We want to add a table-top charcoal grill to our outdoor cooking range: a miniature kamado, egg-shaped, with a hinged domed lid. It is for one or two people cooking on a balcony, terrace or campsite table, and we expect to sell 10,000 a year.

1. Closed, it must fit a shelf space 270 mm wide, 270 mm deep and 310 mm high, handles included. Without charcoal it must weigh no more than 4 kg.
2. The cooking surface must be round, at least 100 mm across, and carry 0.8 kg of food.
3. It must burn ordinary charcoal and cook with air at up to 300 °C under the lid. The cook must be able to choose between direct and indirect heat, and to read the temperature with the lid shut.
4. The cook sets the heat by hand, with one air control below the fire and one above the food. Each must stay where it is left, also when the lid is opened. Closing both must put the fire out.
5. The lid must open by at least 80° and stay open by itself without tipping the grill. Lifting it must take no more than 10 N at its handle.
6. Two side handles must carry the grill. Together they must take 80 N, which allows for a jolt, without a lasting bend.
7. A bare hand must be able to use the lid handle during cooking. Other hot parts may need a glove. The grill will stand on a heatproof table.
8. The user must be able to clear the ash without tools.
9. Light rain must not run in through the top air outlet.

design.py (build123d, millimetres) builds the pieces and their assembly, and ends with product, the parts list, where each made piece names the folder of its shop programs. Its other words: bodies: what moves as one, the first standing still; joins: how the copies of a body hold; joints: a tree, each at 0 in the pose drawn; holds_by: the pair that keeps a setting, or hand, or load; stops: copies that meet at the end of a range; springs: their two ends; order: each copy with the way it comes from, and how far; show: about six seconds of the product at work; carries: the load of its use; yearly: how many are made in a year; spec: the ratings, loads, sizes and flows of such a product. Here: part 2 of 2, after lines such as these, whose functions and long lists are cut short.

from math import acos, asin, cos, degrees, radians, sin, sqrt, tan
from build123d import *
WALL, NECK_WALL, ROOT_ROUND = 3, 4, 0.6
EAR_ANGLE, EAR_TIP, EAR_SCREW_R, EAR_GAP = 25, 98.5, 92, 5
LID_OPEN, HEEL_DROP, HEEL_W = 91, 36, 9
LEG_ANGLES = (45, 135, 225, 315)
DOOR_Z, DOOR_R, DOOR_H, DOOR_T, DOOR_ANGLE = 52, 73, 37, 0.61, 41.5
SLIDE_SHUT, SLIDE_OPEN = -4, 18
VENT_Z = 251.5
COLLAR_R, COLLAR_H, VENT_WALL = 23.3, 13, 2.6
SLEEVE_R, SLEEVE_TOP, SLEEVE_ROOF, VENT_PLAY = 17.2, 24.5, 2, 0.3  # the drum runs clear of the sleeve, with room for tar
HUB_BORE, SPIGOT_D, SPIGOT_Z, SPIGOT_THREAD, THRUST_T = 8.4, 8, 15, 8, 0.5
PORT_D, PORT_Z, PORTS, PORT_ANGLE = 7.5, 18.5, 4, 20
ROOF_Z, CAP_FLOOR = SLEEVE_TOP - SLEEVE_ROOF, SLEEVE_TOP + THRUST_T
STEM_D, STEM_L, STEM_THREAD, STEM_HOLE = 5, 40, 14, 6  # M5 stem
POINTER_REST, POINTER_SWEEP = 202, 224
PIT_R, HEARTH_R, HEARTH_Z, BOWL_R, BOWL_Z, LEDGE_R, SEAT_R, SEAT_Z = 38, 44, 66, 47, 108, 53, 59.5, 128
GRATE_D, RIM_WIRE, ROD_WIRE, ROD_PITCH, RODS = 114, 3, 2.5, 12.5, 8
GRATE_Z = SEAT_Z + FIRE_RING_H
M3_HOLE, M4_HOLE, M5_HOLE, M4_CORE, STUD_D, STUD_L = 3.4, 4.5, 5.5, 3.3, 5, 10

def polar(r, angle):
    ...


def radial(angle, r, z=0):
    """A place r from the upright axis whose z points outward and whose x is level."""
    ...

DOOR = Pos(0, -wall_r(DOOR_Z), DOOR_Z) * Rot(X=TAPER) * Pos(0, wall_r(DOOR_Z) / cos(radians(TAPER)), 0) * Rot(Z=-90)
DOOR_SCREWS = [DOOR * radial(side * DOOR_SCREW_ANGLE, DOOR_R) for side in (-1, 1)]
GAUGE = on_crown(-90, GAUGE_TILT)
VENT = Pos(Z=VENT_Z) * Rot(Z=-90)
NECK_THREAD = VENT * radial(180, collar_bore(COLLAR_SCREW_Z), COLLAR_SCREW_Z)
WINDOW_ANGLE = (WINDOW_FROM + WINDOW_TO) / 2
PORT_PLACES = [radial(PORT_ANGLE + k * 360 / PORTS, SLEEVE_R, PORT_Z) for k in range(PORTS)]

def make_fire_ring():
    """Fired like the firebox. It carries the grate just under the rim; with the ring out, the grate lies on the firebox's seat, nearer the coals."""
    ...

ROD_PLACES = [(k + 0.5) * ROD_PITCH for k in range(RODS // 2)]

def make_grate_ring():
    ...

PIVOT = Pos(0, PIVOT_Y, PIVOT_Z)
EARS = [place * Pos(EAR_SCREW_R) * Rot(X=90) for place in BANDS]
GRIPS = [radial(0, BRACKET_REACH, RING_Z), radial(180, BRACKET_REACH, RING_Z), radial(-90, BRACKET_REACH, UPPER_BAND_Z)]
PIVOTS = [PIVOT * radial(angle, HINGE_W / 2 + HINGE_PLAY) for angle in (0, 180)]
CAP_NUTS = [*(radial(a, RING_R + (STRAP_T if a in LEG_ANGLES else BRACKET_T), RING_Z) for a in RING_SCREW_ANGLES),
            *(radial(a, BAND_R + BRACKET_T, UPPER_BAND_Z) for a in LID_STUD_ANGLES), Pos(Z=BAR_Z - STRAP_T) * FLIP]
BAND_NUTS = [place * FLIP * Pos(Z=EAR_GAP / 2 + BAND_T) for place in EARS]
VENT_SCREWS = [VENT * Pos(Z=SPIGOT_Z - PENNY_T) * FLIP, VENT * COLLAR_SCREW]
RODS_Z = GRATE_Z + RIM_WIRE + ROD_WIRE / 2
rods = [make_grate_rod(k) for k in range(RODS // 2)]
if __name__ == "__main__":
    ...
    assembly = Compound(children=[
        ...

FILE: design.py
        Pos(Z=SEAT_Z) * make_fire_ring(),  # Fire ring-1
        Pos(Z=GRATE_Z + RIM_WIRE / 2) * make_grate_ring(),  # Grate ring-1
        *[Pos(side * ROD_PLACES[0], 0, RODS_Z) * rods[0] for side in (-1, 1)],  # Grate rod A

        *[Pos(side * ROD_PLACES[1], 0, RODS_Z) * rods[1] for side in (-1, 1)],  # Grate rod B
        *[Pos(side * ROD_PLACES[2], 0, RODS_Z) * rods[2] for side in (-1, 1)],  # Grate rod C
        *[Pos(side * ROD_PLACES[3], 0, RODS_Z) * rods[3] for side in (-1, 1)],  # Grate rod D
    ])


def copies(name, *numbers):
    return [f"{name}-{n}" for n in numbers]


def made(name, material, finish, **more):
    return {name: {"folder": name.lower().replace(" ", "_"), "material": material, "finish": finish, **more}}


def stainless(name, standard, **more):
    return {name: {"bought": standard, "material": "stainless steel 304", "finish": "polished stainless steel", **more}}


def out(place, way=1):
    """The way along a place's z."""
    return tuple(Plane(place).z_dir * way)


def put(names, way, travel=30):
    return {"put": [names] if isinstance(names, str) else names, "from": way, "travel": travel}


def bolt_on(*numbers):
    """A washer, a lock washer and a cap nut on each of these screws or studs."""
    return [put(f"{name}-{n}", out(CAP_NUTS[n - 1]), 12) for n in numbers for name in ("Washer", "Lock washer", "Cap nut")]


def handle(n, strap):
    steps = [{"put": [strap]}, put(f"Grip-{n}", out(GRIPS[n - 1])), put(copies("Grip screw", 2 * n - 1, 2 * n), out(GRIPS[n - 1])),
             *[put(copies(name, 2 * n - 1, 2 * n), out(GRIPS[n - 1], -1), 8) for name in ("Grip lock washer", "Grip nut")]]
    return {"group": f"handle {n}", "steps": steps}


def hoop_on(n, which, studs):
    """A band with its hinge half is sprung over the rib onto its felt, and its screw draws it tight."""
    return [{"put": [f"Band liner-{n}"], "in_place": "wound"},
            {"group": f"band {n}", "steps": [{"put": [f"Band-{n}"]}, put(f"{which} hinge-1", (0, 1, 0)), *studs]}, {"put": [f"@band {n}"], "in_place": "opened"},
            put(f"Band spacer-{n}", polar(1, EAR_ANGLE), 15), put(f"Band screw-{n}", out(EARS[n - 1]), 15), *[put(f"Band {name}-{n}", out(BAND_NUTS[n - 1]), 8) for name in ("lock washer", "nut")]]


GLAZE, BLACK, STEEL = "#2a2a2c paint", "#232426 paint", "polished stainless steel"  # silicone stove paint and powder, for 300 C
BISQUE = "#e6dcc3 ceramic"
M4_LOCK = "spring lock washer M4, DIN 127 B, 4.1 x 7.6 x 0.9, A2"
THERMOMETER = "bimetal dial thermometer 43 mm, 0 to 400 C, M5 stem"
ABOVE, BELOW = (0, 0, 1), (0, 0, -1)
GRATE_RODS = [f"Grate rod {k}-{n}" for k in "ABCD" for n in (1, 2)]
LINER_SCREWS = copies("Liner screw", 1, 2, 3)
GAUGE_PARTS = [f"Thermometer {part}-1" for part in ("case", "dial", "glass", "pointer")]

product = {
    "name": "Miniature kamado grill",
    "yearly": 10000,
    "pieces": {
        **made("Base", "aluminium A380", GLAZE, inside="aluminium"),
        **made("Dome", "aluminium A380", GLAZE, inside="aluminium", threads=[{"male": False, "d": 4, "pitch": 0.7, "from": NECK_THREAD.position, "to": (NECK_THREAD * Pos(Z=-NECK_WALL - 1.5)).position}]),
        **made("Dome liner", "stainless steel 304", "stainless steel"),
        **made("Charcoal grate", "cast iron", "blackened steel"),
        **made("Deflector", "stainless steel 304", "stainless steel"),
        **made("Grate ring", "stainless steel 304", STEEL),
        **{f"Grate rod {k}": {"folder": f"grate_rod_{k.lower()}", "material": "stainless steel 304", "finish": STEEL} for k in "ABCD"},
        **made("Band", "structural steel S355", BLACK),
        **made("Lower hinge", "mild steel S235", BLACK),
        **made("Upper hinge", "mild steel S235", BLACK),
        **made("Pivot rivet", "stainless steel 304", "stainless steel", set=True),
        **made("Leg", "mild steel S235", BLACK),
        **made("Outrigger", "mild steel S235", BLACK),
        **made("Upper bar", "mild steel S235", BLACK),
        **made("Lower bar", "mild steel S235", BLACK),
        **made("Cradle ring", "mild steel S235", BLACK),
        **made("Side bracket", "mild steel S235", BLACK),
        **made("Lid bracket", "mild steel S235", BLACK),
        **made("Grip", "bamboo", "#eaaa42 bamboo"),
        **made("Draft frame", "stainless steel 304", STEEL, set=True),
        **made("Draft slide", "stainless spring steel 301", STEEL, flexible=True),
        **made("Vent collar", "aluminium A380", "#333436 paint"),
        **made("Vent cap", "aluminium A380", "#333436 paint", threads=[{"male": False, "d": 4, "pitch": 0.7, "from": [0, 0, SPIGOT_Z], "to": [0, 0, SPIGOT_Z + SPIGOT_THREAD]}]),
        **made("Vent spring", "stainless steel 304", "stainless steel"),
        "Firebox": {"bought": "kamado firebox 145 x 121, fired cordierite-mullite, unglazed", "material": "ceramic", "finish": BISQUE, "grams": 850},
        "Fire ring": {"bought": "kamado fire ring 116 x 14, fired cordierite-mullite, unglazed", "material": "ceramic", "finish": BISQUE, "grams": 67},
        "Band liner": {"bought": "glass-fibre felt tape 12 x 2", "material": "glass-fibre felt", "finish": "black felt", "grams": 3},
        "Rim gasket": {"bought": "hollow glass-fibre oven braid 6 x 4 in stainless mesh", "material": "glass-fibre fabric", "finish": "#a3a19b fabric", "grams": 9},
        "Neck gasket": {"bought": "glass-fibre felt tape 8 x 2", "material": "glass-fibre felt", "finish": "black felt", "grams": 1},
        "Thermometer case": {"bought": THERMOMETER, "material": "stainless steel 304", "finish": "chrome", "grams": 24, "threads": [{"male": True, "d": STEM_D, "pitch": 0.8, "from": [0, 0, 0], "to": [0, 0, -STEM_THREAD]}]},
        "Thermometer dial": {"bought": THERMOMETER, "material": "aluminium", "finish": "black paint", "grams": 1},
        "Thermometer pointer": {"bought": THERMOMETER, "material": "aluminium", "finish": "#d8281e paint", "grams": 0.1},
        "Thermometer glass": {"bought": THERMOMETER, "material": "glass", "finish": "clear", "grams": 3},
        **stainless("Band screw", "ISO7045 M4x14"),
        **stainless("Band spacer", "round spacer M4 x 5, plain, outside 8, A2"),
        **stainless("Band nut", "ISO4032 M4"),
        **stainless("Band lock washer", M4_LOCK),
        **stainless("Pivot washer", "ISO7089 M5"),
        **stainless("Centre screw", "ISO7380 M5x16"),  # holds the base down on the crossed bars
        **stainless("Floor washer", "ISO7089 M5"),
        **stainless("Ring screw", "ISO7380 M5x12"),
        **stainless("Band stud", "weld stud M5 x 10, ISO 13918 PT, A2", threads=[{"male": True, "d": STUD_D, "pitch": 0.8, "from": [0, 0, 2], "to": [0, 0, STUD_L]}]),
        **stainless("Washer", "ISO7089 M5"),
        **stainless("Lock washer", "spring lock washer M5, DIN 127 B, 5.1 x 9.2 x 1.2, A2"),
        **stainless("Cap nut", "DIN1587 M5"),
        **stainless("Grip screw", "ISO7380 M3x12"),
        **stainless("Grip lock washer", "spring lock washer M3, DIN 127 B, 3.1 x 6.2 x 0.8, A2"),
        **stainless("Grip nut", "ISO4032 M3"),
        **stainless("Door screw", "ISO7045 M5x14"),
        **stainless("Door washer", "ISO7089 M5"),
        **stainless("Door nut", "ISO4032 M5"),
        **stainless("Liner screw", "TAPPING 2.9x6.5"),
        **stainless("Thrust washer", "shim ring 8 x 14 x 0.5, DIN 988, A2"),
        **stainless("Cap washer", "large or penny washer M4, 16 x 1.2, A2"),
        **stainless("Vent lock washer", M4_LOCK),
        **stainless("Cap screw", "ISO7045 M4x8"),
        **stainless("Collar screw", "ISO7045 M4x10"),
        **stainless("Stem washer", "ISO7089 M5"),
        **stainless("Stem nut", "ISO4032 M5"),
    },
    "bodies": {
        "grill": ["Base-1"],
        "lid": ["Dome-1", "Dome liner-1", *LINER_SCREWS, "Rim gasket-2", "Band liner-2", "Band-2", "Band spacer-2", "Band screw-2", "Band lock washer-2", "Band nut-2",
                "Upper hinge-1", *copies("Pivot rivet", 1, 2), *copies("Pivot washer", 1, 2),
                "Lid bracket-1", "Grip-3", *copies("Grip screw", 5, 6), *copies("Grip lock washer", 5, 6), *copies("Grip nut", 5, 6), *copies("Band stud", 1, 2),
                *copies("Washer", 9, 10), *copies("Lock washer", 9, 10, 14), *copies("Cap nut", 9, 10),
                "Neck gasket-1", "Vent collar-1", "Vent lock washer-2", "Collar screw-1", "Thrust washer-1", "Vent spring-1", *GAUGE_PARTS[:3], "Stem washer-1", "Stem nut-1"],
        "cap": ["Vent cap-1", "Cap washer-1", "Vent lock washer-1", "Cap screw-1"],
        "slide": ["Draft slide-1"],
        "pointer": ["Thermometer pointer-1"],
    },
    "joins": [
        *[[f"Leg-{n}", "Upper bar-1" if n % 2 else "Lower bar-1", "weld"] for n in (1, 2, 3, 4)],  # MIG
        *[[f"Outrigger-{n}", f"Leg-{n}", "weld"] for n in (1, 2)],  # MIG
        ["Lower hinge-1", "Band-1", "weld"], ["Upper hinge-1", "Band-2", "weld"],  # four spot welds each
        *[[rod, "Grate ring-1", "weld"] for rod in GRATE_RODS],  # resistance welds
        *[[f"Band stud-{n}", "Band-2", "weld"] for n in (1, 2)],  # capacitor discharge
        *[[f"Pivot rivet-{n}", "Upper hinge-1", "stake"] for n in (1, 2)],
        ["Band-1", "Band liner-1", "clamp"], ["Band-2", "Band liner-2", "clamp"],
        ["Band liner-1", "Base-1", "clamp"], ["Band liner-2", "Dome-1", "clamp"],
        ["Rim gasket-1", "Base-1", "glue"], ["Rim gasket-2", "Dome-1", "glue"], ["Neck gasket-1", "Dome-1", "glue"],  # high-temperature silicone
        ["Firebox-1", "Base-1", "rests"], ["Grate ring-1", "Fire ring-1", "rests"],
        *[[name, "Firebox-1", "rests"] for name in ("Charcoal grate-1", "Deflector-1", "Fire ring-1")],
    ],
    "joints": [
        {"name": "lid", "type": "hinge", "on": "grill", "moves": "lid", "at": PIVOT.position, "axis": (-1, 0, 0), "range": [0, LID_OPEN], "holds_by": "hand"},  # its weight holds it at either stop
        {"name": "draft", "type": "hinge", "on": "grill", "moves": "slide", "at": DOOR.position, "axis": out(DOOR), "range": [SLIDE_SHUT, SLIDE_OPEN], "holds_by": ["Draft slide-1", "Draft frame-1"]},  # no pin: it runs round in its rails
        {"name": "vent", "type": "hinge", "on": "lid", "moves": "cap", "at": (0, 0, VENT_Z + SLEEVE_TOP), "axis": ABOVE, "holds_by": ["Vent spring-1", "Cap washer-1"]},  # turns all round, and shuts every quarter turn
        {"name": "heat", "type": "hinge", "on": "lid", "moves": "pointer", "at": GAUGE.position, "axis": out(GAUGE, -1), "range": [0, POINTER_SWEEP], "holds_by": "load"},
    ],
    "stops": [
        {"joint": "lid", "at": 0, "between": ["Rim gasket-2", "Rim gasket-1"]},
        {"joint": "lid", "at": LID_OPEN, "between": ["Upper hinge-1", "Lower hinge-1"]},
        {"joint": "draft", "at": SLIDE_SHUT, "between": ["Draft slide-1", "Door washer-1"]},
        {"joint": "draft", "at": SLIDE_OPEN, "between": ["Draft slide-1", "Door screw-2"]},
    ],
    "springs": [{"copy": "Vent spring-1", "from": ["cap", (0, 0, VENT_Z + SPIGOT_Z)], "to": ["lid", (0, 0, VENT_Z + ROOF_Z)]}],

    "order": [
        {"put": ["Lower bar-1"]}, *[put(f"Leg-{n}", polar(1, LEG_ANGLES[n - 1])) for n in (2, 4)], put("Outrigger-2", polar(1, LEG_ANGLES[1])),
        {"group": "upper frame", "steps": [{"put": ["Upper bar-1"]}, *[put(f"Leg-{n}", polar(1, LEG_ANGLES[n - 1])) for n in (1, 3)], put("Outrigger-1", polar(1, LEG_ANGLES[0]))]}, put("@upper frame", ABOVE, 120),
        put("Cradle ring-1", ABOVE), *[put(f"Ring screw-{n}", out(CAP_NUTS[n - 1], -1), 15) for n in (1, 2, 3, 4)], *bolt_on(1, 2, 3, 4),
        handle(1, "Side bracket-1"), put("@handle 1", out(GRIPS[0])), handle(2, "Side bracket-2"), put("@handle 2", out(GRIPS[1])),
        *[put(f"Ring screw-{n}", out(CAP_NUTS[n - 1], -1), 15) for n in (5, 6, 7, 8)], *bolt_on(5, 6, 7, 8),
        {"group": "bowl", "steps": [
            {"put": ["Base-1"]}, *hoop_on(1, "Lower", []), put("Rim gasket-1", ABOVE),
            {"group": "door", "steps": [{"put": ["Draft slide-1"]}, put("Draft frame-1", (0, 1, 0))]},
            put("@door", (0, -1, 0)),
            *[put(name, out(place, way), 20) for n, place in enumerate(DOOR_SCREWS, 1)
              for name, way in ((f"Door washer-{n}", 1), (f"Door screw-{n}", 1), (f"Door washer-{n + 2}", -1), (f"Lock washer-{n + 11}", -1), (f"Door nut-{n}", -1))]]},
        put("@bowl", ABOVE, 100), put("Floor washer-1", ABOVE, 130), put("Centre screw-1", ABOVE, 150), *bolt_on(11),
        *[put(name, ABOVE, 130) for name in ("Firebox-1", "Charcoal grate-1", "Deflector-1", "Fire ring-1")],
        {"group": "grate", "steps": [{"put": ["Grate ring-1"]}, put(GRATE_RODS, ABOVE)]}, put("@grate", ABOVE),
        {"group": "top", "steps": [
            {"put": ["Dome-1"]}, *hoop_on(2, "Upper", [put(f"Band stud-{n}", out(CAP_NUTS[n + 7]), 15) for n in (1, 2)]), put("Rim gasket-2", BELOW), put("Neck gasket-1", ABOVE),
            {"group": "vent", "steps": [{"put": ["Vent collar-1"]}, put("Thrust washer-1", ABOVE), put("Vent cap-1", ABOVE),
                                        *[put(name, BELOW) for name in ("Vent spring-1", "Cap washer-1", "Vent lock washer-1", "Cap screw-1")]]},
            put("@vent", ABOVE), *[put(name, out(VENT_SCREWS[1])) for name in ("Vent lock washer-2", "Collar screw-1")],
            put(GAUGE_PARTS, out(GAUGE), 50), *[put(name, out(GAUGE, -1), 40) for name in ("Stem washer-1", "Lock washer-14", "Stem nut-1")],
            put("Dome liner-1", BELOW, 90), put(LINER_SCREWS, BELOW, 90),
            handle(3, "Lid bracket-1"), put("@handle 3", out(GRIPS[2])), *bolt_on(9, 10)]},
        put("@top", ABOVE, 60),
        *[put(f"Pivot {name}-{n}", way, 15) for n, place in enumerate(PIVOTS, 1) for name, way in (("washer", (0, 1, 0)), ("rivet", out(place)))],
    ],

    "show": [
        {"move": {"draft": SLIDE_OPEN}, "seconds": 0.8},
        {"move": {"heat": 140}, "seconds": 1},
        {"move": {"lid": LID_OPEN}, "seconds": 1.6},
        {"move": {"lid": 0}, "seconds": 1.4},
        {"move": {"vent": 180 / PORTS, "draft": 0}, "seconds": 0.8},
        {"move": {"heat": 0}, "seconds": 0.6},
    ],
    "carries": [{"on": GRATE_RODS, "newtons": 10}],
    "spec": {
        "size": [None, None, 279], "grams": 3200,
        "loads": [{"on": "Grip-1", "newtons": 48, "way": ABOVE}, {"on": "Grip-2", "newtons": 48, "way": ABOVE}],
        "hot": {"Charcoal grate-1": 500, "Firebox-1": 400},
        "flows": [{"of": "air", "bar": 0, "in": (DOOR * radial(WINDOW_ANGLE, DOOR_R - WALL)).position, "out": (VENT * PORT_PLACES[0] * Pos(Z=-VENT_WALL / 2)).position,
                   "open": {"draft": SLIDE_OPEN, "vent": 0}, "bore": 5}],
    },
}
